**Background**
A logistics operator moves goods in its own warehouses on wheeled carts that people now push. It needs an autonomous cart transport robot: a battery vehicle that fetches, tows, carries and parks loads unattended. The operator runs the machines and repairs them with its own fitters.

**Goals**
- Tow 300 kg carts at 1.2 m/s, reached in 3 s; brake from that speed within 1.0 m.
- When not towing, carry 300 kg on top at 2.0 m/s and brake within 1.5 m.
- Lift 100 kg load frames, underside 250 mm above the floor, by at least 10 mm.
- Work 11 hours per charge towing a 140 kg cart; recharge unattended within 2 hours.
- Couple unaided, and follow a cart turned up to 80° either way.

**Constraints**
- 300 robots a year; works cost at most €15,000.
- Carts have a steel angle, 50 × 40 mm, wall 2 to 4 mm, one leg hanging with its edge 175 to 220 mm above the floor. In tow the edge may rise or fall 15 mm.
- The coupling withstands 700 N along the direction of tow.
- Base at most 800 × 750 mm; complete robot at most 190 kg.
- Dry indoor concrete, friction 0.6, steps up to 5 mm.
- Emergency stops to ISO 13850, within reach from both sides.
- Fitters change between towing and carrying in 30 minutes with a workshop hoist, and change a drive wheel in either state.
- The maker has sheet-metal, machining, welding, painting and assembly shops, and suppliers of castings, forgings, extrusions, plastics, printed parts and electronics.

**Design reasoning**

**What the floor must give**

I allow 166 kg for the complete robot, 76 kg of it in the base. With a 300 kg cart that makes 466 kg. Reaching 1.2 m/s in 3 s takes 466 × 0.4 = 186 N, and rolling resistance at an assumed 2% adds 91 N, so I need about 280 N of pull.

Carrying is harder on the brakes: 376 kg has to stop from 2.0 m/s within 1.5 m. Two driven wheels with castors let the base turn on the spot. The question is how to load those wheels. Springs alone can't press harder than the empty base weighs, 746 N. At friction 0.6 that brakes at 746 × 0.6 / 376 = 1.19 m/s², which takes 1.7 m and fails.

So each drive wheel shares a rocker with a front castor. The pivot is 130 mm ahead of the axle and 70 mm behind the trailing castor's contact, which puts 70/200, or 35%, of the pivot's load on the wheel. A 105 N spring adds to it. I estimate 1,150 N on both wheels in a loaded stop, hence 690 N of grip, 1.84 m/s² and 1.1 m.

A 5 mm step under one wheel tilts its rocker 1.4°. The buffers allow 2.2° one way and 3.4° the other.

Each wheel is 168 mm across, with a 400 W motor and a 12:1 gearbox. Motor speed of 3,000 rpm gives 2.2 m/s. Rated torque is 14 N m a wheel, or 2 × 14 / 0.084 = 333 N of pull, and the peak is 30 N m. The wheel runs on its own axle in two 6005 bearings, so the gearbox shaft carries torque and not the robot's weight. The rocker is laser-cut from 20 mm aluminium plate, and only its holes and pivot faces are machined.

**One base, two jobs**

A tow arm and a clear load deck can't share the same top. I make the arm removable and keep the deck flat at 228 mm. Three actuators of 500 N each push pins from 225 to 265 mm, which lifts a frame 15 mm. An even 100 kg needs 327 N from each. The 300 kg load rests on the deck and never on the screws: six welded posts take about 490 N each, and a seventh stands on the electronics tray.

Eight round stops near the deck's rim keep that load centred, because more than about 140 mm ahead of centre it would make the tail light. They leave 604 mm lengthwise and 540 mm across, so a base 600 mm long can stray only 2 mm ahead. Any other load needs a board of that length under it, thicker than the stops. These are 10 mm high, pass under load frames with 12 mm to spare, and stand outside the arm's disc, so they stay on in tow.

Six screws hold the arm's disc. Two unevenly spaced dowels have their full diameter 4 mm inside the deck before the electrical plug meets its socket, so the hoist can't crush the contacts. A bridging plug, parked in the tail, closes the stop loops when the arm is off.

**Holding a cart that moves**

A rigid coupling would drag the cart sideways in every bend. A powered swivel would add a drive that has to agree with the wheels. I use a free crossed-roller bearing with stops at 90° each way. A 32 N m brake steadies the empty arm.

Four 171 mm links raise the gripper by 171 × (sin 60° − sin 5°) = 133 mm. The top of its foot then reaches from 118 to 251 mm above the floor, and the hooks pass under the lowest cart edge with 27 mm to spare.

If the links hung free in tow, they would slope 32° at that edge, and a 333 N pull would bring 333 × tan 32° = 208 N of vertical force on the cart. So the height actuator locks them, and the clamp rides on four rollers in upright slots with 20 mm of travel each way. For that the gripper stands 20 mm lower, with its links at 41°. At 700 N the locked actuator sees 700 × 256/109 × tan 41°, about 1.4 kN, plus up to 0.5 kN from weight, and its screw holds 2.5 kN. For lifting, the force is the gripper's load times at most 271/109. I estimate 200 N, including 10 kg of cart, which makes 500 N against 1,000 N rated.

Two fixed hooks take the pull, and a sliding jaw closes the other side. An actuator lying behind the open jaw would need 118 mm between its pins even when retracted, and the links' pivot is only 75 mm behind the jaw's. It stands upright instead and straightens a toggle. With 1,000 N at the knee, the jaw presses with 1000 / (2 tan 14°) = 2.0 kN on a 2 mm wall and 1.5 kN on a 4 mm one. Until the gap is below 6 mm, the board caps the current; I estimate at most 124 N at the pads, to be tested.

If the robot drives on with the arm at its stop, 700 N at up to 730 mm becomes 3.6 kN on the stop dog at 142 mm. Two M8 countersunk screws hold it: each takes 1.8 kN of shear, and bears some 14 kN at class 8.8.

**Ballast without a foundry**

Braking a cart unloads the drive wheels to an estimated 650 N. That leaves 390 N of grip, 0.84 m/s² and 0.86 m. Without the 63 kg counterweight, the same share of weight would give about 1.2 m and miss the target.

A cast weight needs a pattern and machined seats. I stack seven laser-cut 12 mm steel plates; a plain one is 0.098 m² × 0.012 m × 7,850 kg/m³ = 9.2 kg. Shims take up the plates' thickness scatter. The stack swings opposite the gripper and balances it.

**Sheet where I can, moulds where I must**

At 300 a year and €15,000, large tools don't pay. The frame is laser-cut, bent and welded steel with turned posts. The nose is vacuum-formed and routed, because an injection mould that size would serve too few pieces. The tail is sheet bent hot over a form, and the lenses are printed. Only the hood, the head cap and the sensor bezel get injection moulds: they are smaller, and have pockets, ribs or seats that sheet can't give. The arm is aluminium plate, with stainless links and gripper plates, mild steel in the clamp, and alloy steel at the pins and hooks. Motors, gearboxes, castors, actuators and bearings are catalogue parts that the operator's fitters can replace.

**Power, stops and moving cables**

The battery holds 25.6 V × 50 Ah = 1,280 Wh. I estimate 95 W towing 140 kg, which fits only a mean speed below 0.55 m/s. Nine tenths of the charge then lasts 12.1 h; with 45 Ah it would be 10.9 h, a few minutes short. LiFePO4 cells hold some 300 Wh a litre, so they fill about 4.3 of the 6.1 litres in a case of 190 × 192 × 167 mm. The supplier has to confirm that case, or the bay must grow. Two nose bars charge at 25 A, of which the standing robot draws 2 A. That returns the 45 Ah used in 2.0 h, and the bars are dead until the robot has docked.

Three stop buttons and the bumper go to a latching safety relay. It cuts the actuators at once, lets the drivers brake, then removes torque and drops two contactors in series.

The arm's cable climbs in a coil of one and a half turns round the fixed brake post, and tightens and opens as the arm swings. The gripper's two cables hang in loops between the links, 30 mm longer than the top of the travel needs. The motor cables roll in loops as the rockers move.

**Building it and opening it again**

The frame is welded and painted first. Rockers, bearings, geared motors and wheels follow, then lifts, electrics, battery, shells and deck. The arm goes on in order: disc and hub, beam, brake, head, links, gripper, counterweight, covers. With the robot jacked up, a drive wheel comes out sideways after five panel screws and six wheel screws; on the right, the stub antenna is unscrewed first.

**Check against the brief**

- Towing 300 kg: met by calculation, 333 N at rated torque against 280 N. Braking: 0.86 m, to be tested.
- Carrying 300 kg at 2.0 m/s: drive speed met at 2.2 m/s; the 1.1 m stop is to be tested.
- Lifting: 15 mm, met while the frame's centre lies on the robot's middle line, 70 to 135 mm behind the axle, where no pin takes over 500 N. Centred over the axle, the frame would rest on the middle pin alone, which can't lift it. So the robot must stop with its axle about 100 mm ahead of the frame's centre.
- Running time: 0.9 × 1,280 / 95 = 12.1 h with the present lidars, on my estimated draw, which is to be tested. Steady towing at 1.2 m/s misses: rolling takes 60 N × 1.2 m/s = 72 W and the rest 62 W, so the charge lasts at most 8.6 h. The operator has to give the mean speed over a shift; steady towing needs a battery of over 64 Ah and a stronger charger. For 11 h the draw may reach 0.9 × 1,280 / 11 = 104 W, which leaves 9 W for larger scanners. Heavier carts shorten it.
- Charging: 45 / 23 = 1.96 h at full current, so with the taper near full it may take over 2 h. The current must rise above 25 A, if the battery's maker allows it; to be tested.
- Cart edge, float and angle: met, with 118 to 251 mm, 20 mm each way and 90° each way. Coupling unaided: to be tested.
- 700 N at the coupling: the height lock and stop screws hold by calculation; the whole arm is to be tested.
- Size and mass: base 707 × 645 mm, met; 166 kg, met on the mass budget.
- 5 mm steps: the rocker travel suffices; crossing one with a load is to be tested.
- Stops: a button on each rear corner and one on the arm's head. They sit 163 and 407 mm above the floor, below the 0.6 m that ISO 13850 recommends, so reach stays open. The arm's button needs a post; for the base, which must pass under load frames, a safety assessor has to be asked. Other conformity to ISO 13850 to be tested.
- Changeover in 30 minutes: to be tested. Wheel change: met in either state, with arm and deck left on.
- Cost: not costed, so €15,000 isn't shown; a priced parts list has to settle it. Plate ballast, sheet frame, formed nose and printed lenses serve it.

I accept some weak spots, but not those that could hurt someone. The lidars aren't safety-rated scanners, so they can't be the only protection for people. The bumper covers only the nose. Safety laser scanners must replace both lidars and also guard reversing, and everything from the choice of their fields to the stopping of the wheels must reach PL d. They are larger and dearer and may draw more, so their room, cost and power have to be worked out. The swivel brake can't hold a cart in line during a hard stop. Towing speed must fall and braking soften as the arm swings out, which costs time in bends; the limits, and whether 32 N m suffices on the straight, have to be worked out and tested. The gripper has no pitch or roll pivot; only its rubber pads give. The deck's stops centre a load's base, not its weight: packed more than about 140 mm ahead of centre, that still makes the tail light. In the hardest stop a load's centre may lie at most 400 mm above the deck, which is to be tested. The operator has to say whether his loads keep to both; if not, the rocker pivots must move forward, which costs the drive wheels grip; for loads that are only too tall, a lower speed with softer braking will do. Reaching the battery means hoisting off a 90 kg arm, then removing the deck. The long neck walls need their edges brushed by hand.

The model that follows has neither the safety scanners nor the limits for a swung arm yet, and I can't release the robot without them.

design.py (build123d, millimetres) builds the pieces and their assembly, and ends with product, the parts list, where each made piece names the folder of its shop programs. Its other words: bodies: what moves as one, the first standing still; joins: how the copies of a body hold; joints: a tree, each at 0 in the pose drawn; stops: copies that meet at the end of a range; loops: pins that close a linkage; couples: gears, screws, belts and cables; rolls: how it runs on the floor; springs: their two ends; cables: drawn only; order: each copy with the way it comes from, and how far; show: about six seconds of the product at work; along: threaded on before the wire is fixed; carries: the load of its use; yearly: how many are made in a year; spec: the ratings, loads, sizes and flows of such a product; drives: what moves each axis; tools: tool points with their payload; unit: two parts of one bought reducer or screw. Part 1 of 5:

FILE: design.py
"""Autonomous cart transport robot: a low differential-drive base with a swivelling, cart-gripping tow arm.

The nose points to -y, and the origin lies on the floor between the drive wheels. The arm's pieces are drawn with
x across the arm and y from the swivel toward the gripper.
"""
from functools import cache
from math import acos, asin, atan, atan2, cos, degrees, hypot, radians, sin, sqrt, tan

from build123d import *


SIDES, MOULD_DRAFT, SHUT_OFF = (1, -1), 1, 3  # edges along which a mould's halves shut on each other lean further than its walls
PITCH = {3: 0.5, 4: 0.7, 5: 0.8, 6: 1.0, 8: 1.25, 22: 1.0}
CLEAR = {3: 3.4, 4: 4.5, 5: 5.5, 6: 6.6, 8: 9.0}
CLINCH = {3: 4.2, 4: 5.4, 5: 6.4, 6: 8.75}  # holes for self-clinching nuts, which stand wherever sheet is thinner than its screw
LEAD_IN, TIGHT, FREE_FIT = 0.5, -0.03, 0.03  # reamers under and over size, for a pressed and for a sliding dowel


def both(points):
    """The points and their mirror images across x = 0."""
    return [(s * p[0], *p[1:]) for s in SIDES for p in points]


def polar(radius, angle, centre=(0, 0)):
    return centre[0] + radius * cos(radians(angle)), centre[1] + radius * sin(radians(angle))


def grid(centre, dx, dy):
    return [(centre[0] + i * dx / 2, centre[1] + j * dy / 2) for i in SIDES for j in SIDES]


# Body. A plan is (corner centre x, corner centre y, corner radius, y of the middle of that end).
HALF_WIDTH, HEIGHT = 300, 228
SKIRT_PLAN, CROWN_PLAN = (109, -136, 189, -337), (68, -118, 178, -302)
TAIL_X, TAIL_Y, TAIL_R = 95, 145, 205
TOP_FRONT_PLAN, TOP_REAR_PLAN, TOP_T = (52, -102, 240, -352), (72, 122, 220, 347), 6
UNDER_TOP = HEIGHT - TOP_T
CREASE_Z, CROWN_Z, WALL, SHELL_END = 91, 187, 3, -128
DRAFT = 3  # the skirt is upright, and leans to leave its forming tool
CREASE_R, CROWN_R, SHELL_GAP, FRONT_DECK_T = 15, 7, 0.3, 1
PANEL_T, PANEL_FRONT, PANEL_TOP_FRONT, PANEL_REAR = 2, -150, -103, 120
NECK_T, NECK_LEAN, NECK_Z = 1.5, 15, 188.5
NECK_WALLS = ((-1, PANEL_TOP_FRONT, 30, 305), (1, PANEL_REAR, 34, 310))  # end, y at the side, sweep, length
NECK_TABS, NECK_TAB_W, NECK_RELIEF, NECK_SCREW_IN, VENT_PITCH = (32, 198, 292), 22, 0.5, 16, 36
BUMPER_R, BUMPER_Z, BUMPER_LIP, BUMPER_LEAD, BUMPER_END = 9, 27.5, 6, (258, -180), PANEL_FRONT - 2
BUMPER_RAIL_IN, BUMPER_LUG_W, BUMPER_SCREW_IN, BUMPER_ANGLES = 6.5, 14, 14, (9, 42, 84)
PANEL_CORNER, PANEL_TAB = (-143, 34), (5, 14, 12)
LIGHT_VIEW, LIGHT_AT, LIGHT_L, LIGHT_H, LIGHT_Z = 38, -5.5, 240, 18, 111
TAIL_LIGHT_FROM, TAIL_LIGHT_TO, TAIL_LIGHT_Z = 9, 74, 122
STOP_ANGLE, STOP_Z, STOP_NUT_R, STOP_HOLE = 4, 163, 14, 22.3  # IEC 60947-5-1 panel hole
NOSE_BLOCK_ANGLES, TAIL_BLOCK_ANGLES, BLOCK_IN, BLOCK_H = (24, 76), (24, 62), 13, 10
SERVICE_PANEL = [(x, 120) for x in (-34, 0, 34)]  # parking socket, brake release and charging socket in the tail
RESET_ANGLE = 24  # the reset button stands beside the right stop button, clear of the cart
ANTENNA_AT, ANTENNA_BASE, ANTENNA_DROOP, WHIP_X, WHIP_L = (130, 172), (22, 13, 20), 19, 13, 66
MARKER_Y, MARKER_D, MARKER_T = -296, 94, 1
LOAD_STOPS, LOAD_STOP_D, LOAD_STOP_H = both([(85, -312), (85, 312), (280, -90), (280, 90)]), 20, 10  # outside the arm's disc, and lower than load frames

# Nose
CAMERA_Z, CAMERA_Y, CAMERA_SCREWS, CAMERA_THREAD = 116, -319.5, 45, 3  # the two M3 holes of a RealSense D435, whose USB socket is in its end
CAMERA_WINDOW, CAMERA_WINDOW_Z = (102, 32), 118
SLOT_X, SLOT_Z, SLOT_WINDOW = 111, 150, (36, 15)
SLOT_POCKET, BEZEL_ROOT_R = (38, 17), 1.5  # each sensor stands on the flat between the rounded roots of its pocket
BAR_L, BAR_H, BAR_T, BAR_ZS, BAR_Y, BAR_SCREW_X = 98, 16, 10, (78, 49), -321, 36
BAR_WINDOW, BAR_WINDOW_R, BAR_BEVEL, BAR_WINDOW_SWEEP = (BAR_L + 2, BAR_H + 2), 3.5, 2, 3  # each half of a window's bevel leans back with the nose
INFRARED, INFRARED_D, PORT, PORT_WINDOW = both([(58, 64)]), 7, (-93, 72), (12, 4)
INFRARED_Y, INFRARED_SINK, PORT_Y, PORT_SINK = -333, 12, -331, 13  # how wide their countersinks are at that y
SONAR_X, SONAR_Z, SONAR_PITCH, SONAR_D, SONAR_SIDE_Y = 96, 49, 19, 16, -129
SONAR_FACE, SONAR_OUT, SONAR_DEPTH = -320.5, 8.5, 16
LIDAR_YS, LIDAR_Z, LIDAR_EAR, LIDAR_NOTCH = (-274, 316), 148, (31, 13), 21.5  # far enough out for the neck walls to leave each its 240 degrees

# Frame
FLOOR_Z, FRAME_T, SHELF_Z, SHELF_T = 25, 3, 89, 6
DECK, SHELF_TOP = FLOOR_Z + FRAME_T, SHELF_Z + SHELF_T
BAY, SHELF_X, NOSE_Y, SHELF_REAR, GUSSET_X, GUSSET_L, GUSSET_YS = 126, 205, -272, 316, 100, 99, (-146, 127.5)
CASTORS, CASTOR_BOLTS, CASTOR_D, CASTOR_TRAIL, CASTOR_HOLE = both([(170, -225), (170, 235)]), 52, 65, 25, 126
POSTS, POST_D, POST_SPIGOT, POST_THREAD = [*both([(183, -142), (183, 160)]), (0, -228), (0, 258)], 20, 12, 14
RAIL_TOP, RAIL_EDGE, RAIL_EAR, TRAY_T, TRAY_POST = 164, 233, 150, 3, (0, -27)
TRAY_TOP = RAIL_TOP + TRAY_T
STAY_YS, STAY_W, STAY_SCREW_ZS, STAY_FOOT_X = (-97, 100), 20, (48, 170), 284

# Drives
# Each rocker is a bogie, with a drive wheel behind its low pivot and a front castor ahead of it, so the wheels take their share of a load. They bear 710 N of a towing robot,
# 760 N when it pulls 333 N, and 1150 N when it brakes with 300 kg on top. The pivots stand so far forward that such a load may lie 140 mm off centre, or 400 mm over the deck
# in the hardest stop, before the tail grows light. Then the rockers meet their lower buffers, with the bumper 10 mm off the floor, and the front castors hold the frame.
WHEEL_D, WHEEL_W, TRACK, GEAR_RATIO = 168, 45, 520, 12
AXLE_Z = WHEEL_D / 2
PIVOT, ROCKER_X, ROCKER_W, ROCKER_NOSE, ROCKER_TOP, ROCKER_TAIL, ROCKER_TAIL_ZS = (-130, 50), 202, 20, -246, 130, 104, (62, 82)
# The rocker's end play lies between faced and turned sizes only: its hub, two bush flanges and the pin's journal. The pivot block may stand 2 mm out.
# The inner flange also keeps the rocker and its spring clear of the rail, as the rocker yaws in its play.
PIVOT_D, PIVOT_HEAD_D, PIVOT_SPIGOT, PIVOT_BUSH_D, PIVOT_FLANGE_T, PIVOT_HUB_W, PIVOT_FACE_D, PIVOT_PLAY = 16, 22, 12, 22, 3, 18.4, 32, 0.4
PIVOT_BUSH_L, PIVOT_FLANGE_D = 12, 28  # ISO 4379
PIVOT_L, PIVOT_HEAD_L, PIVOT_BLOCK_T = PIVOT_HUB_W + 2 * PIVOT_FLANGE_T + PIVOT_PLAY, 12, 6
SPRING_X = ROCKER_X + ROCKER_W / 2
RAIL_X, PIVOT_BLOCK_X, WHEEL_WELL = SPRING_X - PIVOT_L / 2, RAIL_EDGE - PIVOT_BLOCK_T, (TRACK - WHEEL_W) / 2 - 4
BRACKET_T, BRACKET_HALF, BRACKET_SCREWS = 8, 35, [(SPRING_X - CASTORS[0][0], s * 12) for s in SIDES]
BRACKET_TOP = SHELF_Z + BRACKET_T
# Each spring gives 105 N, and moves about as much from the castors on to its wheel for towing. It goes in free, and its screw sets it.
SPRING_Y, SPRING_D, SPRING_WIRE, SPRING_COILS, SPRING_FREE, SPRING_L = 72, 20, 2.5, 8.5, 62, 50
SEAT_T, SEAT_PEG, SEAT_PEG_L, SEAT_SPIGOT_L, SEAT_HOLE, SEAT_HOLE_L = 3, 10, 6, 5, 6.2, 5
SPRING_Z = ROCKER_TAIL_ZS[1] + SEAT_T
BUFFER_Y, BUFFER_H, BUFFER_TIP, TOP_BUFFER = 92, 25, 8.4, (SPRING_X + 2, -40)
GEARBOX_PILOT, GEARBOX_L, MOTOR_L, MOTOR_SQUARE, SHAFT_D, KEY = 50, 65, 105, 60, 14, 5  # 60 mm servo flange, DIN 6885 key
GEARBOX_BOLTS = [polar(35, 45 + 90 * k) for k in range(4)]
REGISTER_DEPTH, KEYWAY_R = 4, SHAFT_D / 2 + 2.3
BEARING_D, BEARING_BORE, BEARING_W, BEARING_SHOULDER, BEARING_ZS = 47, 25, 12, 42, (15, 39)  # 6005
HOUSING_SEAT, HOUSING_FLANGE_D, HOUSING_FLANGE_T = 56, 80, 6
AXLE_FLANGE_Z, AXLE_FLANGE_T, AXLE_PILOT, WHEEL_WEB = 55, 10, 30, 8
WHEEL_BOLTS = [polar(21.5, 60 * k) for k in range(6)]

# Lift
LIFTS, LIFT_TURNS = [(229, 138), (0, 0), (-229, 138)], (0, -90, 180)
LIFT_STROKE, LIFT_PIN_D, LIFT_HOLE, LIFT_PIN_L, LIFT_PIN_Z = 40, 20, 25, 62, 163
LIFT_BOLTS, LIFT_GUIDE_D = [(-11, -12), (-11, 12), (48, 0)], 28
LIFT_SPIGOT, LIFT_CUP, LIFT_CUP_L, LIFT_CROSS_Z, LIFT_CROSS_D = 12, 15, 18, 9, 4  # each pin floats 1.5 mm on its rod, and so finds its guide
ARM_CONNECTOR, CONNECTOR_NUT_T, CONNECTOR_ROOM = (0, 43), 3.5, 30
CONNECTOR_D, CONNECTOR_FLAT, CONNECTOR_BOLTS, CONNECTOR_EAR_T = 22, 10, both([(19, 0)]), 5
PLUG_D, SOCKET_SUNK, SOCKET_DEPTH, PLUG_ENTRY = 16, 0.5, 11.5, 8  # the socket lies under the face of the deck
GROMMET_HOLE, SLOT_CABLE_D, TIE_H, TIE_Y = 16, 10, 13, 288  # each hole passes its cable's plug

# Electrics. A unit is (middle, body size, screws from the middle).
BATTERY_Y, BATTERY_SIZE, STRAP_Y, STRAP_T, STRAP_SCREW_X = 144, (190, 192, 167), 170, 2, 113
FOAM_T, STRAP_Z = 6, DECK + BATTERY_SIZE[2] + 4  # the foam under the strap is squeezed by a third
COMPUTER = ((0, -172), (150, 82, 44), grid((0, 0), 166, 56))
DRIVERS, DRIVER_SIZE, DRIVER_SCREWS = both([(140, 2)]), (88, 70, 32), both([(50, 0)])
CONTACTORS, CONTACTOR_SIZE, CONTACTOR_SCREWS = [(62, -82), (108, -82), (154, -82)], (40, 44, 46), [(0, -29), (0, 29)]
SAFETY_RELAY = ((-62, -82), (36, 58, 70), [(0, -36), (0, 36)])
PRECHARGE = ((CONTACTORS[2][0], -39), (28, 14, 14), both([(20, 0)]))
CONVERTER = ((-135, -82), (72, 58, 32), [(0, -36), (0, 36)])
READER = ((0, -96), (56, 48, 52), both([(35, 0)]))
BUS = ((143, 84), (64, 52, 22), [(0, -33), (0, 33)])
BREAKER = ((76, 304), (30, 84, 50), both([(22, -16)]))
FAN = ((-82, 290), (60, 25, 60), both([(16, -20)]))
SPEAKER = ((0, 284), (70, 60, 26), both([(29, 0)]))
BOARD_T, BOARD_SIZE, BOARD_BOLTS, BOARD_LIFT, STANDOFF_HOLE = 1.6, (160, 76), grid((0, 0), 150, 66), 7, 4.2
CONTROL_BOARD, POWER_BOARD = (-98, -81), (98, -81)
# The sockets along the front and the rear edge of each board, with their pins; links carry the supplies and are JST VH, the others JST XH.
PLUGS = {
    "Control board": ({"light 2": 3, "sonar 4": 4, "sonar 2": 4, "slot 2": 3, "reader": 4, "slot 1": 3, "sonar 1": 4, "sonar 3": 4, "light 1": 3},
                      {"link": 5, "light 4": 3, "light 3": 3, "sonar 5": 4, "lift 3": 5, "lift 2": 5, "lift 1": 5}),
    "Power board": ({"dock": 4, "infrared 2": 2, "infrared 1": 2, "probe 1": 2, "probe 2": 2, "computer": 3, "relay link": 9, "charge": 2, "fan": 2, "precharge": 2},
                    {"supply link": 2, "control link": 5, "arm link": 9, "battery": 3, "drivers": 6, "release": 2, "fields": 6}),
    "Arm board": ({"stop": 4, "brake": 2, "detector": 3}, {"height": 5, "link": 9, "clamp": 5}),
}
TRAY_SCREWS = both([(SPRING_X, -100), (SPRING_X, 30)])

# Arm: hub
SWIVEL, SWIVEL_RANGE = -54, 90
DISC_R, DISC_T, FLANGE_R, FLANGE_T = 275, 8, 121, 8
DISC_TOP = HEIGHT + DISC_T
FLANGE_TOP = DISC_TOP + FLANGE_T
DISC_SCREWS = [polar(205, 30 + 60 * k) for k in range(6)]
# Two dowels line up flange, disc and top plate, in one way only. They are fully in the top plate 4 mm before the plug meets its socket.
HUB_DOWEL_ANGLES, HUB_DOWEL_D, HUB_DOWEL_Z, HUB_DOWEL_NOSE, HUB_DOWEL_HOLE = (0, 150), 8, 210, 6, 8.2
FLANGE_SCREWS, FLANGE_DOWELS = [polar(110, a) for a in range(0, 360, 30) if a not in HUB_DOWEL_ANGLES], [polar(110, a) for a in HUB_DOWEL_ANGLES]
DOWEL_D, SMALL_DOWEL_D = 6, 4
SLOT_TRAVEL = 1  # of a dowel along its slot
SLEW_BORE, SLEW_D, SLEW_RACE, SLEW_H = 120, 200, 160, 24
OUTER_RING_SCREWS = [polar(91, 22.5 + 45 * k) for k in range(8)]
INNER_RING_SCREWS = [polar(69, a + b) for a in (90, 270) for b in (-45, -15, 15, 45)]
SWING_STOP_R, SWING_STOP_T, SWING_STOP_L, SWING_STOP_H, DOG_L, DOG_H, SWING_BUFFER = 142, 20, 60, 28, 44, 28, 20
SWING_STOP_BOLTS, DOG_BOLTS, SWING_BUFFER_Z = [(0, 26), (0, 50)], both([(12, 0)]), 16
SWING_STOPS = both([(SWING_STOP_R, DOG_L / 2 + SWING_BUFFER)])
POST_BOLTS, POST_BELL, POST_SHAFT, POST_FLATS, POST_H = [polar(21, 45 + 90 * k) for k in range(4)], 56, 25, 20, 112
BRIDGE_Z, BRIDGE_T, BRIDGE_HALF, BRAKE_D, BRAKE_H = 306, 6, 52, 96, 36
BRAKE_BOLTS = [polar(42, 30 + 120 * k) for k in range(3)]
BELL_H, BELL_BORE, MAGNET_POCKET, FLATS_FROM = 30, 24, 6.1, BRIDGE_Z + BRIDGE_T + 4 - FLANGE_TOP
ARM_BOARD_Z, ARM_BOARD_SIZE, ARM_BOARD_BOLTS = 360, (104, 94), grid((0, 0), 92, 82)

# Arm: beam and turret
BEAM_Z, BEAM_FLOOR_T, BEAM_HALF, BEAM_SIDE_T, BEAM_TOP, BEAM_FLOOR_END = FLANGE_TOP + SLEW_H, 10, 70, 8, 326, 305
BEAM_DECK, BEAM_SIDE_X = BEAM_Z + BEAM_FLOOR_T, BEAM_HALF - BEAM_SIDE_T / 2
BEAM_TOP_T, BEAM_SCREW_YS, BEAM_TOP_YS, BRIDGE_YS = 2, (-24, 10, 58, 235, 280), (262, 300), (-38, 38)
BEAM_HOLES, BEAM_HORN = [(80 + 18 * k, 287) for k in range(8)], (325, 352)
CHEEK_X, CHEEK_T, CHEEK_SCREW_YS, CHEEK_HOLES = 90.5, 15, (-205, -110, -30, 0), [(-215, 288), (-196, 288)]
TURRET_Z, TURRET_T, TURRET_PLATES, NOTCHED_LAYERS, LID_T = 298, 12, 7, (0, 3, 6), 3
TURRET_TOP = TURRET_Z + TURRET_PLATES * TURRET_T
TURRET_NOSE, TURRET_BACK, TURRET_HALF, TURRET_FLAT, TURRET_CORNER, TURRET_ARC = -275, -58, 285, 45, -117, (208, -206)
TURRET_BOLTS, LID_SCREWS = both([(CHEEK_X, -242), (CHEEK_X, -70)]), both([(268, -108), (30, -263)])
PACK_BOLTS, PACK_WAYS, NOTCH_W = both([(182, -208), (200, -72)]), (-60, 90, -120, 90), 24
CHEEK_ROOM = 2  # round each cheek, in the lowest plate
# Seven hot-rolled plates stack 3.5 under to 6.3 over. They stand on shims in notches of the cheeks, made up until the lid meets the hub cover
TURRET_SHIM, TURRET_NOTCH, COVER_SLOT = 6.5, 18, 2
COVER_T, COVER_HALF, COVER_TOP_HALF, COVER_KNEE, COVER_END, COVER_TONGUE = 2, 100, 72, 354, 74, -185
COVER_TOP = TURRET_TOP + LID_T + COVER_T
COVER_NOTCH, COVER_SCREWS = (50, 305), [(15, 320), (35, 333), (35, 308), (35, 289), (64, 333), (64, 316)]
BADGE_T, BADGE_SCREWS = 4, [(0, -146), *both([(48, 40)])]
NOSE_GUARD_SCREWS = both([(30, BEAM_Z + BEAM_FLOOR_T / 2)])
# hood rows: y, half width, height of the shoulder, half width of the top, height of the top
HOOD_ROWS = [(75, 100, 353, 70, 387), (110, 96, 349, 64, 386), (155, 88, 341, 59, 372), (200, 80, 331, 57, 351), (250, 74.5, 320, 60, 328), (298, 74, 316, 62, 324)]
HOOD_HEM, HOOD_SCREWS, HOOD_SEATS = [(75, 305), (140, 303), (235, 287), (298, 279)], [(95, 315), (282, 300)], (BEAM_HALF + 28, BEAM_HALF + 3)

# Arm: head, links and gripper, as (y, z)
PLATE_T, LINK_X, LINK_W, LINK_PIN_D, LINK_BUSH_D = 6, 62.7, 28, 12, 14
HEAD_OUTLINE = [(318, 282, 2), (318, 329, 20), (328, 388, 20), (440, 388, 16), (440, 266, 20), (406, 209, 4), (370, 209, 3), (370, 337, 1.9), (366, 337, 1.9), (366, 282, 1)]
HEAD_SCREWS, HEAD_DOWELS = [*grid((343, 305), 26, 22), (347, 333), (347, 346)], [(343, 305), (334, 344)]
WALL_SCREWS, CAP_SCREWS = grid((391, 229), 20, 21), [(372, 375), (385, 375), (398, 375)]
HEAD_HOLES = [(360, 356), (425, 352), (425, 318), (425, 284), (391, 264)]
TIE_PIN, HEAD_PIVOT, PIVOT_RISE, LINK_L, LINK_ANGLE, LINK_RANGE = (347, 370), (424, 373), 109, 171, -42, (-60, -5)
LOWER_HEAD_PIVOT = (HEAD_PIVOT[0], HEAD_PIVOT[1] - PIVOT_RISE)
GRIP_PIVOT, LOWER_GRIP_PIVOT = polar(LINK_L, LINK_ANGLE, HEAD_PIVOT), polar(LINK_L, LINK_ANGLE, LOWER_HEAD_PIVOT)
LINK_SCREWS, CHANNEL_T, LINK_TRAY_DEPTH = (43, 86), 2, 36
HEAD_WALL_Y, HEAD_WALL_T = HEAD_OUTLINE[6][0], 3
CAP_FRONT, CAP_REAR, CAP_FOOT, CAP_TOP, CAP_SIDE_T, CAP_BUTTON_Y = 321, 441, 354, 393, 4.2, 392
CAP_RIB_T, CAP_RIB_H, CAP_RIB_PITCH = 1.8, 20, 31
GRIP_TOE, GRIP_TIE_T, GRIP_TIE_ZS, FOOT_Z, FOOT_T, TOE_SCREW_YS, TOE_DOWEL_YS = 632, 8, (194, 212, 230), 140, 12, (576, 590, 604), (583, 620)
FOOT_TOP, TIE_HOLES, TIE_HOLE_D = FOOT_Z + FOOT_T, both([(30, 220)]), 20
EYE_W, EYE_D, EYE_HOLE, SLEEVE_D, END_PLAY, HEIGHT_ROD_D = 24, 26, 16, 20, 0.3, 16
# The clamp runs on four rollers in the slots of the uprights, and hangs at their foot. Once it grips, the gripper drops by half of that travel, so the clamp rides 20 mm
# up and down with the cart. The height actuator keeps the links locked, and the slots are plumb: the cart's pull or push reaches the robot level.
FLOAT, UPRIGHT_T, UPRIGHT_W, UPRIGHT_BACK, TIE_ROD_Z, TIE_ROD_D = 40, 8, 26, 626, 270, 10
ROLLER_D, ROLLER_W, ROLLER_STUD_L, ROLLER_PLAY, THRUST_T, FLOAT_PLAY = 13, 9, 13, 0.3, 4, 0.7  # cam follower CF 5
ROLLER_SHANK_L, ROLLER_SEAT_D, ROLLER_SEAT_L, ROLLER_THREAD_L = 5.5, 5 + FREE_FIT, 6, ROLLER_STUD_L + 2  # its stud is plain under the roller, and sits in a reamed seat
FOOT_SCREW_YS, FOOT_DOWEL_YS, FOOT_WAIST = (584, 598, 612), (574, 622), 46

# Arm: clamp. The carrier slides level on the foot, and an upright actuator straightens the knee of a toggle behind it.
# The jaws would shut fully, so on a cart's angle, with its wall of 2 to 4, the actuator presses up to its current limit and locks, at 1.5 to 2 kN.
HOOK_X, HOOK_Y, HOOK_W, HOOK_T, HOOK_H, JAW_OPENING = 40, 700, 36, 22, 30, 50
HOOK_BOLTS, DETECTOR, DETECTOR_SCREWS, DETECTOR_HOLE = both([(9, HOOK_T / 2)]), (0, HOOK_Y + HOOK_T / 2), both([(11, 0)]), 12
TOGGLE_Y, TOGGLE_ZS, TOGGLE_PIN_D, MAST_T, MAST_BACK, CLAMP_PIN, MAST_PIN_D = 581, (170, 212), 10, 12, 567, (608, 328), 8
TOGGLE_L, TOGGLE_T, TOGGLE_W, TOGGLE_HALF = 48, 6, 18, 50
CARRIER_T, CARRIER_TAIL, SHOE_T, PAD_T, GUIDE_YS, GUIDE_D, GUIDE_L, SHOE_SCREWS = 20, 642, 3, 5, (649, 688), 8, 16, both([(26, 664)])
CARRIER_Z, CARRIER_FACE, CARRIER_HALF = FOOT_TOP + SHOE_T, HOOK_Y - PAD_T, TOGGLE_HALF - 2 * (TOGGLE_T + END_PLAY)
PAD_Z = CARRIER_Z + CARRIER_T / 2
SHOE_SINK = 0.3
SHOE_SINK_D = 2.24 * 4 + 2 * SHOE_SINK
TOGGLE_PINS, TIE_ROD, JAW_PIN = [(TOGGLE_Y, z) for z in TOGGLE_ZS], (TOGGLE_Y, TIE_ROD_Z), (CARRIER_FACE - 19, PAD_Z)


def span(a, b):
    return hypot(b[0] - a[0], b[1] - a[1])


def slope(a, b):
    return degrees(atan2(b[1] - a[1], b[0] - a[0]))


def knee(opening):
    """Where the toggle's middle pin stands when the jaws are so far apart."""
    fixed, jaw = TOGGLE_PINS[0], (JAW_PIN[0] - opening, JAW_PIN[1])
    return polar(TOGGLE_L, slope(fixed, jaw) + degrees(acos(span(fixed, jaw) / 2 / TOGGLE_L)), fixed)


KNEE = knee(0)


# ---------------------------------------------------------------- features

LOW, HIGH = (Align.CENTER, Align.CENTER, Align.MIN), (Align.CENTER, Align.CENTER, Align.MAX)
CUT, KEEP = Mode.SUBTRACT, Mode.INTERSECT


def level(z):
    return Plane.XY.offset(z)


def side(x):
    """The plane at x, drawn in (y, z); it extrudes toward +x."""
    return Plane.YZ.offset(x)


def end(y):
    """The plane at y, drawn in (x, z); it extrudes toward -y."""
    return Plane.XZ.offset(-y)


def spots(points, way):
    """Places on a face, with z pointing out of it: holes go in there, and screws sit there."""
    return [Location(Plane(p, z_dir=way)) for p in points]


def above(z, points):
    return spots([(x, y, z) for x, y in points], (0, 0, 1))


def below(z, points):
    return spots([(x, y, z) for x, y in points], (0, 0, -1))


def beside(x, points, way=1):
    return spots([(x, y, z) for y, z in points], (way, 0, 0))


def flanks(x, points):
    """The same places on the outer faces of a right and a left plate."""
    return beside(x, points) + beside(-x, points, -1)


def ahead(y, points, way=-1):
    return spots([(x, y, z) for x, z in points], (0, way, 0))


def around(centre, points, turn=0):
    return [polar(hypot(x, y), degrees(atan2(y, x)) + turn, centre) for x, y in points]


def bore(places, d, depth):
    with Locations(*places):
        Cylinder(d / 2, depth, align=HIGH, mode=CUT)


def tap(places, m, depth):
    """Blind threads, with the tap drill two and a half pitches deeper."""
    core, deep = (m - PITCH[m]) / 2, depth + 2.5 * PITCH[m]
    rim = [(0, 0), (m / 2, 0), (m / 2, -depth), (core, -depth), (core, -deep), (0, -deep - core / tan(radians(59)))]
    with Locations(*places):
        add(Solid.revolve(Face(Wire.make_polygon([(r, 0, z) for r, z in rim])), 360, Axis.Z), mode=CUT)


def blind(places, d, depth):
    """Holes that end in the drill's point."""
    bore(places, d, depth)
    with Locations(*[p * Pos(0, 0, -depth) for p in places]):
        Cone(0, d / 2, d / 2 / tan(radians(59)), align=HIGH, mode=CUT)


def lead_in(places, d):
    with Locations(*places):
        Cone(d / 2, d / 2 + LEAD_IN, LEAD_IN, align=HIGH, mode=CUT)


def ream(places, d, depth):
    """Holes for pins and bushes, chamfered where these go in."""
    bore(places, d, depth)
    lead_in(places, d)


def dowel_slot(dowels, d):
    """The second of two dowels sits in a short slot that points at the first, so both go in though their distance scatters."""
    width = d + FREE_FIT
    return Pos(dowels[1]) * SlotOverall(width + SLOT_TRAVEL, width, rotation=slope(*dowels), mode=Mode.PRIVATE)


def sink(places, m, depth):
    """Clearance holes, countersunk for ISO 10642."""
    bore(places, CLEAR[m], depth)
    with Locations(*places):
        Cone(CLEAR[m] / 2, 1.12 * m, 1.12 * m - CLEAR[m] / 2, align=HIGH, mode=CUT)


def rounded(corners):
    """A flat face through corners (x, y) or (x, y, radius)."""
    ends = []
    for k, c in enumerate(corners):
        p = Vector(*c[:2])
        a, b = ((Vector(*corners[i % len(corners)][:2]) - p).normalized() for i in (k - 1, k + 1))
        r, half = c[2] if len(c) > 2 else 0, radians(a.get_angle(b)) / 2
        ends.append((p + a * (r / tan(half)), p + (a + b).normalized() * (r / sin(half) - r), p + b * (r / tan(half))) if r else (p, None, p))
    edges = []
    for (start, mid, stop), following in zip(ends, ends[1:] + ends[:1]):
        edges += [Edge.make_three_point_arc(start, mid, stop)] if mid else []
        edges += [Edge.make_line(stop, following[0])] if (following[0] - stop).length > 1e-6 else []
    return Face(Wire(edges))


def profile(corners, mode=Mode.ADD):
    add(rounded(corners), mode=mode)


def symmetric(half):
    """A whole outline from its half at +x."""
    return [*half, *[(-c[0], *c[1:]) for c in half[::-1]]]


def strip(line, t, r):
    """The section of bent sheet that lies t thick to the left of a line, with inside radii r."""
    points = [Vector(*p) for p in line]
    normals = [Vector(0, 0, 1).cross(b - a).normalized() for a, b in zip(points, points[1:])]
    near, far = [], []
    for k, p in enumerate(points):
        a, b = normals[max(k - 1, 0)], normals[min(k, len(normals) - 1)]
        q, turn = p + (a + b) * (t / (1 + a.dot(b))), a.cross(b).Z
        radii = (0, 0) if abs(turn) < 1e-9 else (r + t, r) if turn > 0 else (r, r + t)
        near.append((p.X, p.Y, radii[0]))
        far.append((q.X, q.Y, radii[1]))
    profile(near + far[::-1])


def fold(plane, a, b, t, r, angle):
    """Bends the sheet that lies on a plane up along its edge from a to b. Gives the flange's plane, with y pointing away from the bend."""
    a, b, lift = plane.from_local_coords(a), plane.from_local_coords(b), plane.z_dir
    axis = Axis(a + lift * (t + r), a - b)
    add(Solid.revolve(Face(Wire.make_polygon([a, b, b + lift * t, a + lift * t])), angle, axis))
    origin = axis.position + (b - axis.position).rotate(Axis((0, 0, 0), axis.direction), angle)
    return Plane(origin, x_dir=a - b, z_dir=lift.rotate(Axis((0, 0, 0), axis.direction), angle))


def turned(half):
    """Revolves an outline (radius, z) about z."""
    with BuildSketch(Plane.XZ) as section:
        profile(half)
    revolve(section.sketch, Axis.Z)


def block(x, y, z, mode=Mode.ADD):
    """A box between the limits (from, to) along each axis."""
    with Locations(tuple((a + b) / 2 for a, b in (x, y, z))):
        Box(*(abs(b - a) for a, b in (x, y, z)), mode=mode)


def rod(places, d, length):
    with Locations(*places):
        Cylinder(d / 2, length, align=LOW)


def plan_edges(plan, grow=0):
    """One end of the body in plan: a corner, the wide arc across the end, and the other corner, from +x to -x."""
    cx, cy, r, tip = plan
    way = 1 if tip > cy else -1
    swell = abs(tip - cy) - r
    blend = degrees(asin(2 * swell * cx / (cx ** 2 + swell ** 2)))
    start, mid, stop = (polar(r + grow, way * a, (cx, cy)) for a in (0, 45, 90 - blend))
    flip = lambda p: (-p[0], p[1])
    return [Edge.make_three_point_arc(*arc) for arc in ((start, mid, stop), (stop, (0, tip + way * grow), flip(stop)), (flip(stop), flip(mid), flip(start)))]


def plan_face(plan, grow=0, back=0):
    """That end, closed by straight sides that run to y = back."""
    x, y = plan[0] + plan[2] + grow, plan[1]
    return Face(Wire([*plan_edges(plan, grow), *Wire.make_polygon([(-x, y), (-x, back), (x, back), (x, y)], close=False).edges()]))


def tail_outline(grow, start):
    x, y = HALF_WIDTH + grow, TAIL_Y + TAIL_R + grow
    return symmetric([(x, start), (x, y, TAIL_R + grow)])


def on_neck(wall, along, inward=0):
    """A point in plan along one of the right neck walls, from its corner at the side."""
    way, y, sweep, _ = wall
    c, s = cos(radians(sweep)), sin(radians(sweep))
    return HALF_WIDTH - along * c - inward * s, y + way * (along * s - inward * c)


def neck_y(wall, x, inward):
    way, y, sweep, _ = wall
    return y + way * ((HALF_WIDTH - x) * tan(radians(sweep)) - inward / cos(radians(sweep)))


def on_tail(s, angle, z, inward=0):
    """A place on a rear corner, with z pointing out of the shell and y up."""
    x, y = polar(TAIL_R - inward, angle, (TAIL_X, TAIL_Y))
    c, n = s * cos(radians(angle)), sin(radians(angle))
    return Location(Plane((s * x, y, z), x_dir=(-n, c, 0), z_dir=(c, n, 0)))


NECK_SCREWS = both([on_neck(wall, along, NECK_SCREW_IN) for wall in NECK_WALLS for along in NECK_TABS])
SHELL_BLOCKS = [*[Pos(s * SKIRT_PLAN[0], SKIRT_PLAN[1], DECK) * Rot(0, 0, s * (90 - a) - 90) * Pos(SKIRT_PLAN[2] - BLOCK_IN - BLOCK_H * tan(radians(DRAFT)), 0, 0) for s in SIDES for a in NOSE_BLOCK_ANGLES],
                *[Pos(s * TAIL_X, TAIL_Y, DECK) * Rot(0, 0, 90 - s * (90 - a)) * Pos(TAIL_R - BLOCK_IN, 0, 0) for s in SIDES for a in TAIL_BLOCK_ANGLES]]
SONARS = [*[Pos(s * SONAR_X, SONAR_FACE, DECK) for s in SIDES],
          *[Pos(s * (HALF_WIDTH - 0.5 - SONAR_OUT), SONAR_SIDE_Y, DECK) * Rot(0, 0, s * 90) for s in SIDES],
          Pos(0, TAIL_Y + TAIL_R - 0.5 - SONAR_OUT, DECK) * Rot(0, 0, 180)]
SONAR_BOLTS = both([(14, SONAR_DEPTH / 2)])
LIDARS = [Pos(0, y, LIDAR_Z) * Rot(0, 0, turn) for y, turn in zip(LIDAR_YS, (0, 180))]
INSULATOR_T, STUD_D, STUD_HOLE, STUD_L = 20, 10, 10.5, 27
INSULATOR_BOLTS = both([(20, BAR_Y + INSULATOR_T / 2)])


def plan_of(places):
    return [(p.position.X, p.position.Y) for p in places]


def plug_places(board):
    """Each socket of a board as (x, y, pins, pitch), in two centred rows."""
    places, depth = {}, (ARM_BOARD_SIZE if board == "Arm board" else BOARD_SIZE)[1]
    for row, way in zip(PLUGS[board], (-1, 1)):
        pitches = [3.96 if "link" in name else 2.5 for name in row]
        widths = [(pins - 1) * pitch + 7.5 for pins, pitch in zip(row.values(), pitches)]
        for k, (name, pins) in enumerate(row.items()):
            places[name] = (sum(widths[:k]) + widths[k] / 2 - sum(widths) / 2, way * (depth / 2 - 8), pins, pitches[k])
    return places


def unit_screws(unit):
    return around(unit[0], unit[2])


SONAR_SCREWS = plan_of([p * Pos(*q) for p in SONARS for q in SONAR_BOLTS])
LIFT_SCREWS = [q for p, turn in zip(LIFTS, LIFT_TURNS) for q in around(p, LIFT_BOLTS, turn)]
STAY_SCREWS = both([(STAY_FOOT_X, y) for y in STAY_YS])
PANEL_SCREWS = [(y, z) for y in STAY_YS for z in STAY_SCREW_ZS]
CASTOR_SCREWS = [q for p in CASTORS for q in grid(p, CASTOR_BOLTS, CASTOR_BOLTS)]
SWING_STOP_SCREWS, DOG_SCREWS = [q for p in SWING_STOPS for q in around(p, SWING_STOP_BOLTS)], around((0, -SWING_STOP_R), DOG_BOLTS)
FLOOR_UNIT_SCREWS = [*[q for p in CONTACTORS for q in around(p, CONTACTOR_SCREWS)], *[q for u in (SAFETY_RELAY, CONVERTER, READER, BUS, PRECHARGE) for q in unit_screws(u)]]
SHELF_UNIT_SCREWS = [q for u in (COMPUTER, BREAKER, FAN) for q in unit_screws(u)]
DRIVER_BOLTS = [q for p in DRIVERS for q in around(p, DRIVER_SCREWS)]
STANDOFFS = [q for p in (CONTROL_BOARD, POWER_BOARD) for q in around(p, BOARD_BOLTS)]
STRAP_SCREWS = both([(STRAP_SCREW_X, STRAP_Y)])
CAMERA_BOLTS, SLOT_BOLTS = both([(CAMERA_SCREWS / 2, CAMERA_Z)]), both([(SLOT_X, SLOT_Z + 9)])
CAMERA_CABLE, SLOT_CABLES = (-68, CAMERA_Z), both([(SLOT_X, SLOT_Z - 4)])
BAR_STUDS, BAR_SCREWS = [(BAR_SCREW_X, z) for z in BAR_ZS], [(x, z) for z in BAR_ZS for x in (-BAR_SCREW_X, 0)]
BUMPER_LUGS = [Pos(s * SKIRT_PLAN[0], SKIRT_PLAN[1]) * Rot(0, 0, s * (90 - a) - 90) * Pos(SKIRT_PLAN[2] - BUMPER_SCREW_IN, 0) for s in SIDES for a in BUMPER_ANGLES]
BUMPER_SCREWS, BUMPER_RAIL_Z, CONNECTOR_SCREWS = plan_of(BUMPER_LUGS), FLOOR_Z - FRAME_T, around(ARM_CONNECTOR, CONNECTOR_BOLTS)


# ---------------------------------------------------------------- skin of the base

@cache
def nose_body(inset=0.0, foot=DECK):
    """The room that the nose fills, inset from its outer face: a drafted skirt under a cone."""
    lean, crease_z, crown_z = tan(radians(DRAFT)), CREASE_Z - 0.2 * inset, CROWN_Z - inset
    rings = [(SKIRT_PLAN, foot, -inset - (foot - DECK) * lean), (SKIRT_PLAN, crease_z, -inset - (crease_z - DECK) * lean), (CROWN_PLAN, crown_z, -0.66 * inset)]
    solid = Solid.make_loft([Pos(0, 0, z) * plan_face(plan, grow, -60).outer_wire() for plan, z, grow in rings], ruled=True)
    for z, radius in ((crease_z, CREASE_R), (crown_z, CROWN_R)):
        solid = solid.fillet(max(radius - inset, 1), [e for e in solid.edges() if abs(e.center().Z - z) < 0.01 and e.center().Y < -61 and abs(e.tangent_at(0.5).Z) < 0.01])
    return solid


def light_plane(s):
    """The plane through the origin, square to the view onto a front light."""
    c, n = cos(radians(LIGHT_VIEW)), sin(radians(LIGHT_VIEW))
    return Plane((0, 0, 0), x_dir=(c, s * n, 0), z_dir=(s * n, -c, 0))


def light_window(s, grow):
    return rounded([(s * LIGHT_AT + i * (LIGHT_L / 2 + grow), LIGHT_Z + j * (LIGHT_H / 2 + grow), LIGHT_H / 2 + grow) for i, j in ((1, 1), (-1, 1), (-1, -1), (1, -1))])


def light_prism(s, grow):
    return Solid.extrude(light_plane(s).offset(200) * light_window(s, grow), light_plane(s).z_dir * 200)


def nose_windows():
    """The openings in the nose, seen from the front."""
    with BuildSketch() as windows:
        with Locations((0, CAMERA_WINDOW_Z)):
            SlotOverall(*CAMERA_WINDOW)
        with Locations(*both([(SLOT_X, SLOT_Z)])):
            SlotOverall(*SLOT_WINDOW, rotation=90)
        with Locations(*[(0, z) for z in BAR_ZS]):
            RectangleRounded(*BAR_WINDOW, BAR_WINDOW_R)
        with Locations(*both([(SONAR_X + s * SONAR_PITCH / 2, SONAR_Z) for s in SIDES])):
            Circle(SONAR_D / 2 + 0.4)
        with Locations(*INFRARED):
            Circle(INFRARED_D / 2)
        with Locations(PORT):
            SlotOverall(*PORT_WINDOW)
    return windows.sketch


def bevel_foot(x, z):
    """The y at which the bevel round a charging bar's window begins."""
    return SKIRT_PLAN[3] + (z - DECK) * tan(radians(DRAFT)) + abs(x) * tan(radians(BAR_WINDOW_SWEEP)) + BAR_BEVEL - 0.5


def bar_bevel(s, z):
    """One half of that bevel."""
    along, out = ((*polar(1, s * BAR_WINDOW_SWEEP - turn), 0) for turn in (0, 90))
    with BuildPart(mode=Mode.PRIVATE) as bevel:
        for grow in (-1, 4):
            with BuildSketch(Plane((0, bevel_foot(0, z) - grow, z), x_dir=along, z_dir=out)):
                RectangleRounded(BAR_WINDOW[0] / along[0] + 2 * grow, BAR_WINDOW[1] + 2 * grow, BAR_WINDOW_R + grow)
        loft(ruled=True)
        block((0, s * BAR_L), (-400, 0), (0, HEIGHT), KEEP)
    return bevel.part


def crown_opening():
    """The nose's top is cut back to the neck, with a notch for the lidar."""
    wall = NECK_WALLS[0]
    return rounded(symmetric([(228, SHELL_END + 12), (228, neck_y(wall, 228, 3), 5), (28, neck_y(wall, 28, 3), 3), (28, LIDAR_YS[0] - LIDAR_NOTCH, 5)]))


def make_front_deck():
    """Black sheet, glued on the nose's top under the lidar's beam."""
    wall = NECK_WALLS[0]
    with BuildPart() as deck:
        with BuildSketch(level(CROWN_Z)):
            add(plan_face(CROWN_PLAN, -4))
            profile(symmetric([(260, 10), (260, neck_y(wall, 260, 0)), (28, neck_y(wall, 28, 0)), (28, LIDAR_YS[0] - LIDAR_NOTCH, 5)]), CUT)
        extrude(amount=FRONT_DECK_T)
    return deck.part


def sonar_notch(s):
    """Room for a side sonar in the end of the skirt, in the plane of that side's light."""
    start = light_plane(1).to_local_coords(Vector(HALF_WIDTH, SONAR_SIDE_Y - 24, 0)).X - 3
    return rounded([(s * start, DECK - 10, 9), (s * (start + 36), DECK - 10, 9), (s * (start + 36), SONAR_Z + 15, 9), (s * start, SONAR_Z + 15, 9)])


def make_front_shell():
    with BuildPart() as shell:
        add(nose_body(0, DECK - 5))
        add(nose_body(WALL, DECK - 10), mode=CUT)
        block((-400, 400), (-400, SHELL_END), (DECK + SHELL_GAP, 300), KEEP)
        extrude(end(-285) * nose_windows(), amount=60, dir=(0, -1, 0), mode=CUT)
        with Locations(*ahead(INFRARED_Y - 1, INFRARED)):
            Cone(1, INFRARED_SINK / 2 + 1, INFRARED_SINK / 2, align=HIGH, mode=CUT)
        with BuildSketch(end(PORT_Y)):
            with Locations(PORT):
                SlotCenterToCenter(PORT_WINDOW[0] - PORT_WINDOW[1], PORT_SINK)
        extrude(amount=-5, taper=45, mode=CUT)
        extrude(level(CROWN_Z - 6) * crown_opening(), amount=10, dir=(0, 0, 1), mode=CUT)
        for s in SIDES:
            add([bar_bevel(s, z) for z in BAR_ZS], mode=CUT)
            add(light_prism(s, 0), mode=CUT)
            extrude(light_plane(s).offset(250) * sonar_notch(s), amount=80, dir=light_plane(s).z_dir, mode=CUT)
    return shell.part


@cache
def make_front_lens_left():
    """An opal plug for the window, with a flange that is glued to the inside of the shell."""
    with BuildPart() as lens:
        add(nose_body(-0.3) & light_prism(1, -0.3))
        add(nose_body(WALL + 0.15) & light_prism(1, 3))
        add(nose_body(WALL + 2.5), mode=CUT)
    return lens.part


def make_front_lens_right():
    with BuildPart() as lens:
        add(mirror(make_front_lens_left(), Plane.YZ, mode=Mode.PRIVATE))
    return lens.part


def front_led_strip(s):
    with BuildPart() as led:
        add(nose_body(WALL + 2.55) & light_prism(s, -4))
        add(nose_body(WALL + 5), mode=CUT)
    return led.part


def tail_light(outer, inner, grow, short=0):
    """A round-ended band between two radii, centred on +x; its ends may be some degrees short."""
    half, h = (TAIL_LIGHT_TO - TAIL_LIGHT_FROM) / 2 - short, LIGHT_H / 2 + grow
    with BuildPart(mode=Mode.PRIVATE) as band:
        with Locations(Rot(0, 0, -half)):
            Cylinder(outer + 5, 2 * h, arc_size=2 * half, align=(None, None, Align.CENTER))
        rod([Rot(0, 0, a) * Rot(0, 90, 0) for a in (-half, half)], 2 * h - 0.02, outer + 5)
        Cylinder(outer, 60, mode=KEEP)
        Cylinder(inner, 60, mode=CUT)
    return band.part


TAIL_LIGHTS = [Pos(s * TAIL_X, TAIL_Y, TAIL_LIGHT_Z) * Rot(0, 0, 90 - s * (90 - (TAIL_LIGHT_FROM + TAIL_LIGHT_TO) / 2)) for s in SIDES]

def make_rear_shell():
    back = TAIL_Y + TAIL_R
    with BuildPart() as shell:
        with BuildSketch(level(DECK)):
            strip([(HALF_WIDTH, PANEL_REAR + 1), (HALF_WIDTH, back), (-HALF_WIDTH, back), (-HALF_WIDTH, PANEL_REAR + 1)], WALL, TAIL_R - WALL)
        extrude(amount=CROWN_Z - WALL - DECK)
        window = tail_light(TAIL_R + 2, TAIL_R - 10, 0)
        with Locations(*TAIL_LIGHTS):
            add(window, mode=CUT)
        bore([*[on_tail(s, STOP_ANGLE, STOP_Z, -1) for s in SIDES], on_tail(-1, RESET_ANGLE, STOP_Z, -1)], STOP_HOLE, 8)
        bore(beside(-HALF_WIDTH, [ANTENNA_AT], -1), CLEAR[6], WALL)
        with BuildSketch(end(back)):  # sonar, main switch, service panel and fan outlet
            with Locations(*SERVICE_PANEL):
                Circle(STOP_HOLE / 2)
            with Locations(*both([(SONAR_PITCH / 2, SONAR_Z)])):
                Circle(SONAR_D / 2 + 0.4)
            with Locations((BREAKER[0][0], SHELF_TOP + BREAKER[1][2] / 2)):
                RectangleRounded(20, 34, 3)
            with Locations(*[(FAN[0][0] - 8 + 9 * k, SHELF_TOP + FAN[1][2] / 2) for k in range(5)]):
                SlotOverall(50, 4.5, rotation=90)
        extrude(amount=WALL, mode=CUT)
    return shell.part


def make_rear_lens():
    """An opal plug for the window, with a flange that is glued to the inside of the shell."""
    with BuildPart() as lens:
        add(tail_light(TAIL_R + 0.3, TAIL_R - WALL - 1, -0.4, short=0.7))
        add(tail_light(TAIL_R - WALL - 0.1, TAIL_R - WALL - 2.3, 4))
    return lens.part


def rear_led_strip():
    return tail_light(TAIL_R - WALL - 2.35, TAIL_R - WALL - 5, -4)


def make_rear_deck():
    wall = NECK_WALLS[1]
    with BuildPart() as deck:
        with BuildSketch(level(CROWN_Z - WALL)):
            profile(tail_outline(1, PANEL_REAR + 1))
            profile(symmetric([(290, PANEL_REAR), (290, neck_y(wall, 290, 3)), (45, neck_y(wall, 45, 3), 3), (45, LIDAR_YS[1] + LIDAR_NOTCH, 5)]), CUT)
        extrude(amount=WALL)
    return deck.part


def make_shell_block():
    """Glued inside a corner of a shell, for an insert and a screw from below."""
    inside = SKIRT_PLAN[2] - WALL
    with BuildPart() as part:
        with BuildSketch():
            RectangleRounded(24, 30, 2)
            with Locations((BLOCK_IN - WALL - 0.05 - inside, 0)):
                Circle(inside, mode=KEEP)
        extrude(amount=BLOCK_H)
        bore(below(0, [(0, 0)]), 5, BLOCK_H)
    return part.part


@cache
def make_side_panel_left():
    face = Plane((HALF_WIDTH, 0, 0), x_dir=(0, -1, 0), z_dir=(-1, 0, 0))
    knee, top = (-PANEL_FRONT - 1, CREASE_Z + 6), (-PANEL_TOP_FRONT - 1, CROWN_Z - 1)
    rake = atan2(knee[0] - top[0], top[1] - knee[1])
    with BuildPart() as panel:
        with BuildSketch(face):
            profile([(-PANEL_REAR, FLOOR_Z, 2), (-PANEL_FRONT, FLOOR_Z, 2), (-PANEL_FRONT, CREASE_Z), knee, top, (top[0] - 2, CROWN_Z), (-PANEL_REAR, CROWN_Z, 2)])
        extrude(amount=PANEL_T)
        # the facet turns in toward the nose, in line with the neck
        facet = fold(face, knee, top, PANEL_T, PANEL_T, degrees(atan(1 / (tan(radians(NECK_WALLS[0][2])) * cos(rake)))))
        edge, reach = hypot(knee[0] - top[0], top[1] - knee[1]), 56
        with BuildSketch(facet):
            profile([(0, 0), (edge, 0), (edge, 2.5), (reach * facet.y_dir.Z / -facet.x_dir.Z, reach, 1)])
        extrude(amount=PANEL_T)
        bore(beside(HALF_WIDTH, [*PANEL_SCREWS, PANEL_CORNER]), CLEAR[4], PANEL_T)
        bore(beside(HALF_WIDTH, [(SONAR_SIDE_Y + s * SONAR_PITCH / 2, SONAR_Z) for s in SIDES]), SONAR_D + 0.8, PANEL_T)
    return panel.part


def make_side_panel_right():
    with BuildPart() as panel:
        add(mirror(make_side_panel_left(), Plane.YZ, mode=Mode.PRIVATE))
    return panel.part


def neck_band(s):
    """The outer face of the neck along a side, with z pointing inward."""
    return Plane((s * HALF_WIDTH, 0, NECK_Z), x_dir=(0, -s, 0), z_dir=(-s * cos(radians(NECK_LEAN)), 0, -sin(radians(NECK_LEAN))))


@cache
def make_neck_left():
    """A leaning band along the side, with two vented walls that run in to the lidars; tabs hang it under the top plate."""
    band, c, t = neck_band(1), cos(radians(NECK_LEAN)), NECK_T
    bend_h, full_h = (UNDER_TOP - 3 - NECK_Z) / c, (UNDER_TOP - 0.3 - NECK_Z) / c
    front, rear = -PANEL_TOP_FRONT - 1.5, -PANEL_REAR + 1.5
    with BuildPart() as neck:
        with BuildSketch(band):
            profile([(rear, 0), (front, 0), (front, bend_h), (front - 3, full_h), (rear + 3, full_h), (rear, bend_h)])
        extrude(amount=t)
        for way, _, sweep, length in NECK_WALLS:
            edge = [(front, 0), (front, bend_h)] if way < 0 else [(rear, bend_h), (rear, 0)]
            flange = fold(band, *edge, t, t, degrees(atan(c / tan(radians(sweep)))))
            foot = flange.from_local_coords((bend_h if way < 0 else 0, 0))
            run = Vector(0, 0, 1).cross(flange.z_dir).normalized()
            wall = Plane(foot, x_dir=run, z_dir=flange.z_dir)  # x runs level, y up the wall
            out = 1 if run.X < 0 else -1
            turn = degrees(acos(-wall.z_dir.Z))
            h = (UNDER_TOP - foot.Z) / wall.y_dir.Z - 2 * t * tan(radians(turn / 2))
            corner = wall.to_local_coords(flange.from_local_coords((0 if way < 0 else bend_h, 0)))
            tabs = [out * (along - 3) for along in NECK_TABS]
            with BuildSketch(wall):
                profile([(0, 0), (out * length, 0), (out * length, h - NECK_RELIEF), (out * 12, h - NECK_RELIEF), (corner.X, corner.Y)])
                with Locations(*[(middle, h - NECK_RELIEF) for middle in tabs]):
                    Rectangle(NECK_TAB_W, 2 * NECK_RELIEF)
                with Locations(*[(out * (VENT_PITCH * k + 2), h / 2 - 2) for k in range(1, 8)]):
                    SlotOverall(27, 5, rotation=-out * 40, mode=CUT)
            extrude(amount=t)
            for middle in tabs:
                tab = fold(wall, (middle + NECK_TAB_W / 2, h), (middle - NECK_TAB_W / 2, h), t, t, turn)
                with BuildSketch(tab):
                    profile([(0, 0), (NECK_TAB_W, 0), (NECK_TAB_W, 15, 3), (0, 15, 3)])
                extrude(amount=t)
        bore(above(UNDER_TOP, NECK_SCREWS[:len(NECK_SCREWS) // 2]), CLINCH[3], t)
    return neck.part


def make_neck_right():
    with BuildPart() as neck:
        add(mirror(make_neck_left(), Plane.YZ, mode=Mode.PRIVATE))
    return neck.part


def connector_section(hole=CONNECTOR_D):
    """Both connectors have a flat on their barrel, which clocks them in their plates."""
    with BuildSketch() as section:
        Circle(hole / 2)
        with Locations((0, CONNECTOR_FLAT + (hole - CONNECTOR_D) / 2)):
            Rectangle(hole, hole, align=(Align.CENTER, Align.MIN), mode=CUT)
    return section.sketch


def make_top_plate():
    with BuildPart() as plate:
        with BuildSketch(level(UNDER_TOP)):
            add(plan_face(TOP_FRONT_PLAN))
            add(plan_face(TOP_REAR_PLAN))
            add(Pos(ARM_CONNECTOR) * connector_section(STOP_HOLE), mode=CUT)
        extrude(amount=TOP_T)
        bore(above(HEIGHT, LIFTS), LIFT_HOLE, TOP_T)
        ream(above(HEIGHT, FLANGE_DOWELS), HUB_DOWEL_HOLE, TOP_T)
        bore(above(HEIGHT, DISC_SCREWS + LOAD_STOPS), 6, TOP_T)
        sink(above(HEIGHT, [*POSTS, TRAY_POST]), 6, TOP_T)
        sink(above(HEIGHT, NECK_SCREWS + CONNECTOR_SCREWS), 3, TOP_T)
    return plate.part


def make_marker():
    """The white disc on the top plate, ahead of the arm's disc."""
    with BuildPart() as marker:
        with BuildSketch():
            with Locations((0, MARKER_Y)):
                Circle(MARKER_D / 2)
            Circle(DISC_R + 0.5, mode=CUT)
        extrude(amount=MARKER_T)
    return marker.part


def make_load_stop():
    """Eight of them on the top plate keep a load in the middle."""
    r, h = LOAD_STOP_D / 2, LOAD_STOP_H
    with BuildPart() as stop:
        turned([(0, 0), (r, 0), (r, h - 1), (r - 1, h), (0, h)])
        sink(above(h, [(0, 0)]), 6, h)
    return stop.part


def make_bumper_rail():
    """The safety edge is bonded to it, and comes off with it, downward, before the nose does."""
    with BuildPart() as rail:
        with BuildSketch(level(BUMPER_RAIL_Z)):
            add(plan_face(SKIRT_PLAN, BUMPER_LIP))
            add(plan_face(SKIRT_PLAN, -BUMPER_RAIL_IN), mode=CUT)
            with Locations((0, BUMPER_END + 200)):
                Rectangle(700, 400, mode=CUT)
            with Locations(*BUMPER_LUGS):
                SlotCenterPoint((BUMPER_SCREW_IN / 3, 0), (0, 0), BUMPER_LUG_W)
        extrude(amount=FRAME_T)
        bore(above(FLOOR_Z, BUMPER_SCREWS), CLEAR[4], FRAME_T)
    return rail.part


def bumper():
    """A D-shaped safety edge whose groove grips the lip of its rail."""
    with BuildPart() as edge:
        for arc in plan_edges(SKIRT_PLAN):
            start = arc.position_at(0)
            out = (start - arc.arc_center).normalized()
            with BuildSketch(Plane(start + Vector(0, 0, BUMPER_Z), x_dir=out, z_dir=out.cross(Vector(0, 0, 1)))):
                profile([(0.3, -BUMPER_R, 2), (2 * BUMPER_R, -BUMPER_R, BUMPER_R), (2 * BUMPER_R, BUMPER_R, BUMPER_R), (0.3, BUMPER_R, 2)])
                with Locations((0, BUMPER_RAIL_Z + FRAME_T / 2 - BUMPER_Z)):
                    Rectangle(2 * BUMPER_LIP, FRAME_T, mode=CUT)
            revolve(axis=Axis(arc.arc_center, (0, 0, -1)), revolution_arc=degrees(arc.length / arc.radius))
        block((-400, 400), (-400, BUMPER_END), (0, 100), KEEP)
    return edge.part


def camera_lead_room():
    """A notch in the end of the camera's pocket, for its angled plug."""
    with BuildPart(mode=Mode.PRIVATE) as room:
        with BuildSketch(end(NOSE_Y - FRAME_T)):
            with Locations((CAMERA_CABLE[0] + 10, CAMERA_Z)):
                RectangleRounded(24, 15, 3)
        extrude(amount=30, taper=SHUT_OFF)
    return room.part


def make_sensor_bezel():
    """White pockets behind the camera's window and the two upright slots."""
    back, wall = NOSE_Y - FRAME_T, 2.5
    with BuildPart() as bezel:
        with BuildSketch(end(back)):
            profile(symmetric([(SLOT_X + 14, 97, 4), (SLOT_X + 14, 174, 10), (SLOT_X - 11, 174, 10), (60, 139, 8)]))
        extrude(amount=WALL)
        for grow, start, taper, mode in ((2 * wall + 1, 0, 0.6, Mode.ADD), (0, WALL, -0.6, CUT)):
            with BuildSketch(end(back - start)):
                with Locations((0, CAMERA_WINDOW_Z)):
                    SlotOverall(*(v + grow for v in CAMERA_WINDOW))
                with Locations(*both([(SLOT_X, SLOT_Z)])):
                    SlotOverall(*(v + grow for v in SLOT_POCKET), rotation=90)
            extrude(amount=60, taper=taper, mode=mode)
        with Locations(*ahead(back, CAMERA_BOLTS)):
            Cone(4.6, 4.2, back - CAMERA_Y - 25, align=LOW)
        plate, *floors = bezel.faces().filter_by(lambda face: abs(face.center().Y - back + WALL) < 0.01).sort_by(SortBy.AREA, reverse=True)
        roots = [*plate.inner_wires(), *[wire for floor in floors for wire in floor.wires()]]
        fillet([edge for wire in roots for edge in wire.edges()], BEZEL_ROOT_R)
        add(nose_body(WALL + 0.5), mode=KEEP)
        with Locations(*ahead(back, CAMERA_BOLTS)):
            Cone(CLEAR[3] / 2, CLEAR[3] / 2 + 0.3, 25, align=LOW, mode=CUT)
        bore(ahead(back, SLOT_BOLTS, 1), CLEAR[3], WALL)
        bore(ahead(back, [CAMERA_CABLE], 1), GROMMET_HOLE, WALL)
        add(camera_lead_room(), mode=CUT)
        bore(ahead(back, SLOT_CABLES, 1), SLOT_CABLE_D, WALL)
    return bezel.part


def make_charging_bar():
    with BuildPart() as bar:
        with BuildSketch(end(0)):
            RectangleRounded(BAR_L, BAR_H, 2.5)
        extrude(amount=BAR_T)
        tap(ahead(0, [(k * BAR_SCREW_X, 0) for k in (-1, 0, 1)], 1), 4, 6.2)
    return bar.part


def make_bar_stud():
    """Carries the charging current. It passes freely through the insulator and stands proud of it, so its screw clamps only lug, stud and bar."""
    r, hole = STUD_D / 2, CLEAR[4] / 2
    with BuildPart() as stud:
        turned([(hole, 0), (r - 0.3, 0), (r, 0.3), (r, STUD_L - 0.3), (r - 0.3, STUD_L), (hole, STUD_L)])
    return stud.part


def insulator_outline():
    return rounded(symmetric([(68, DECK), (68, 92, 5)]))
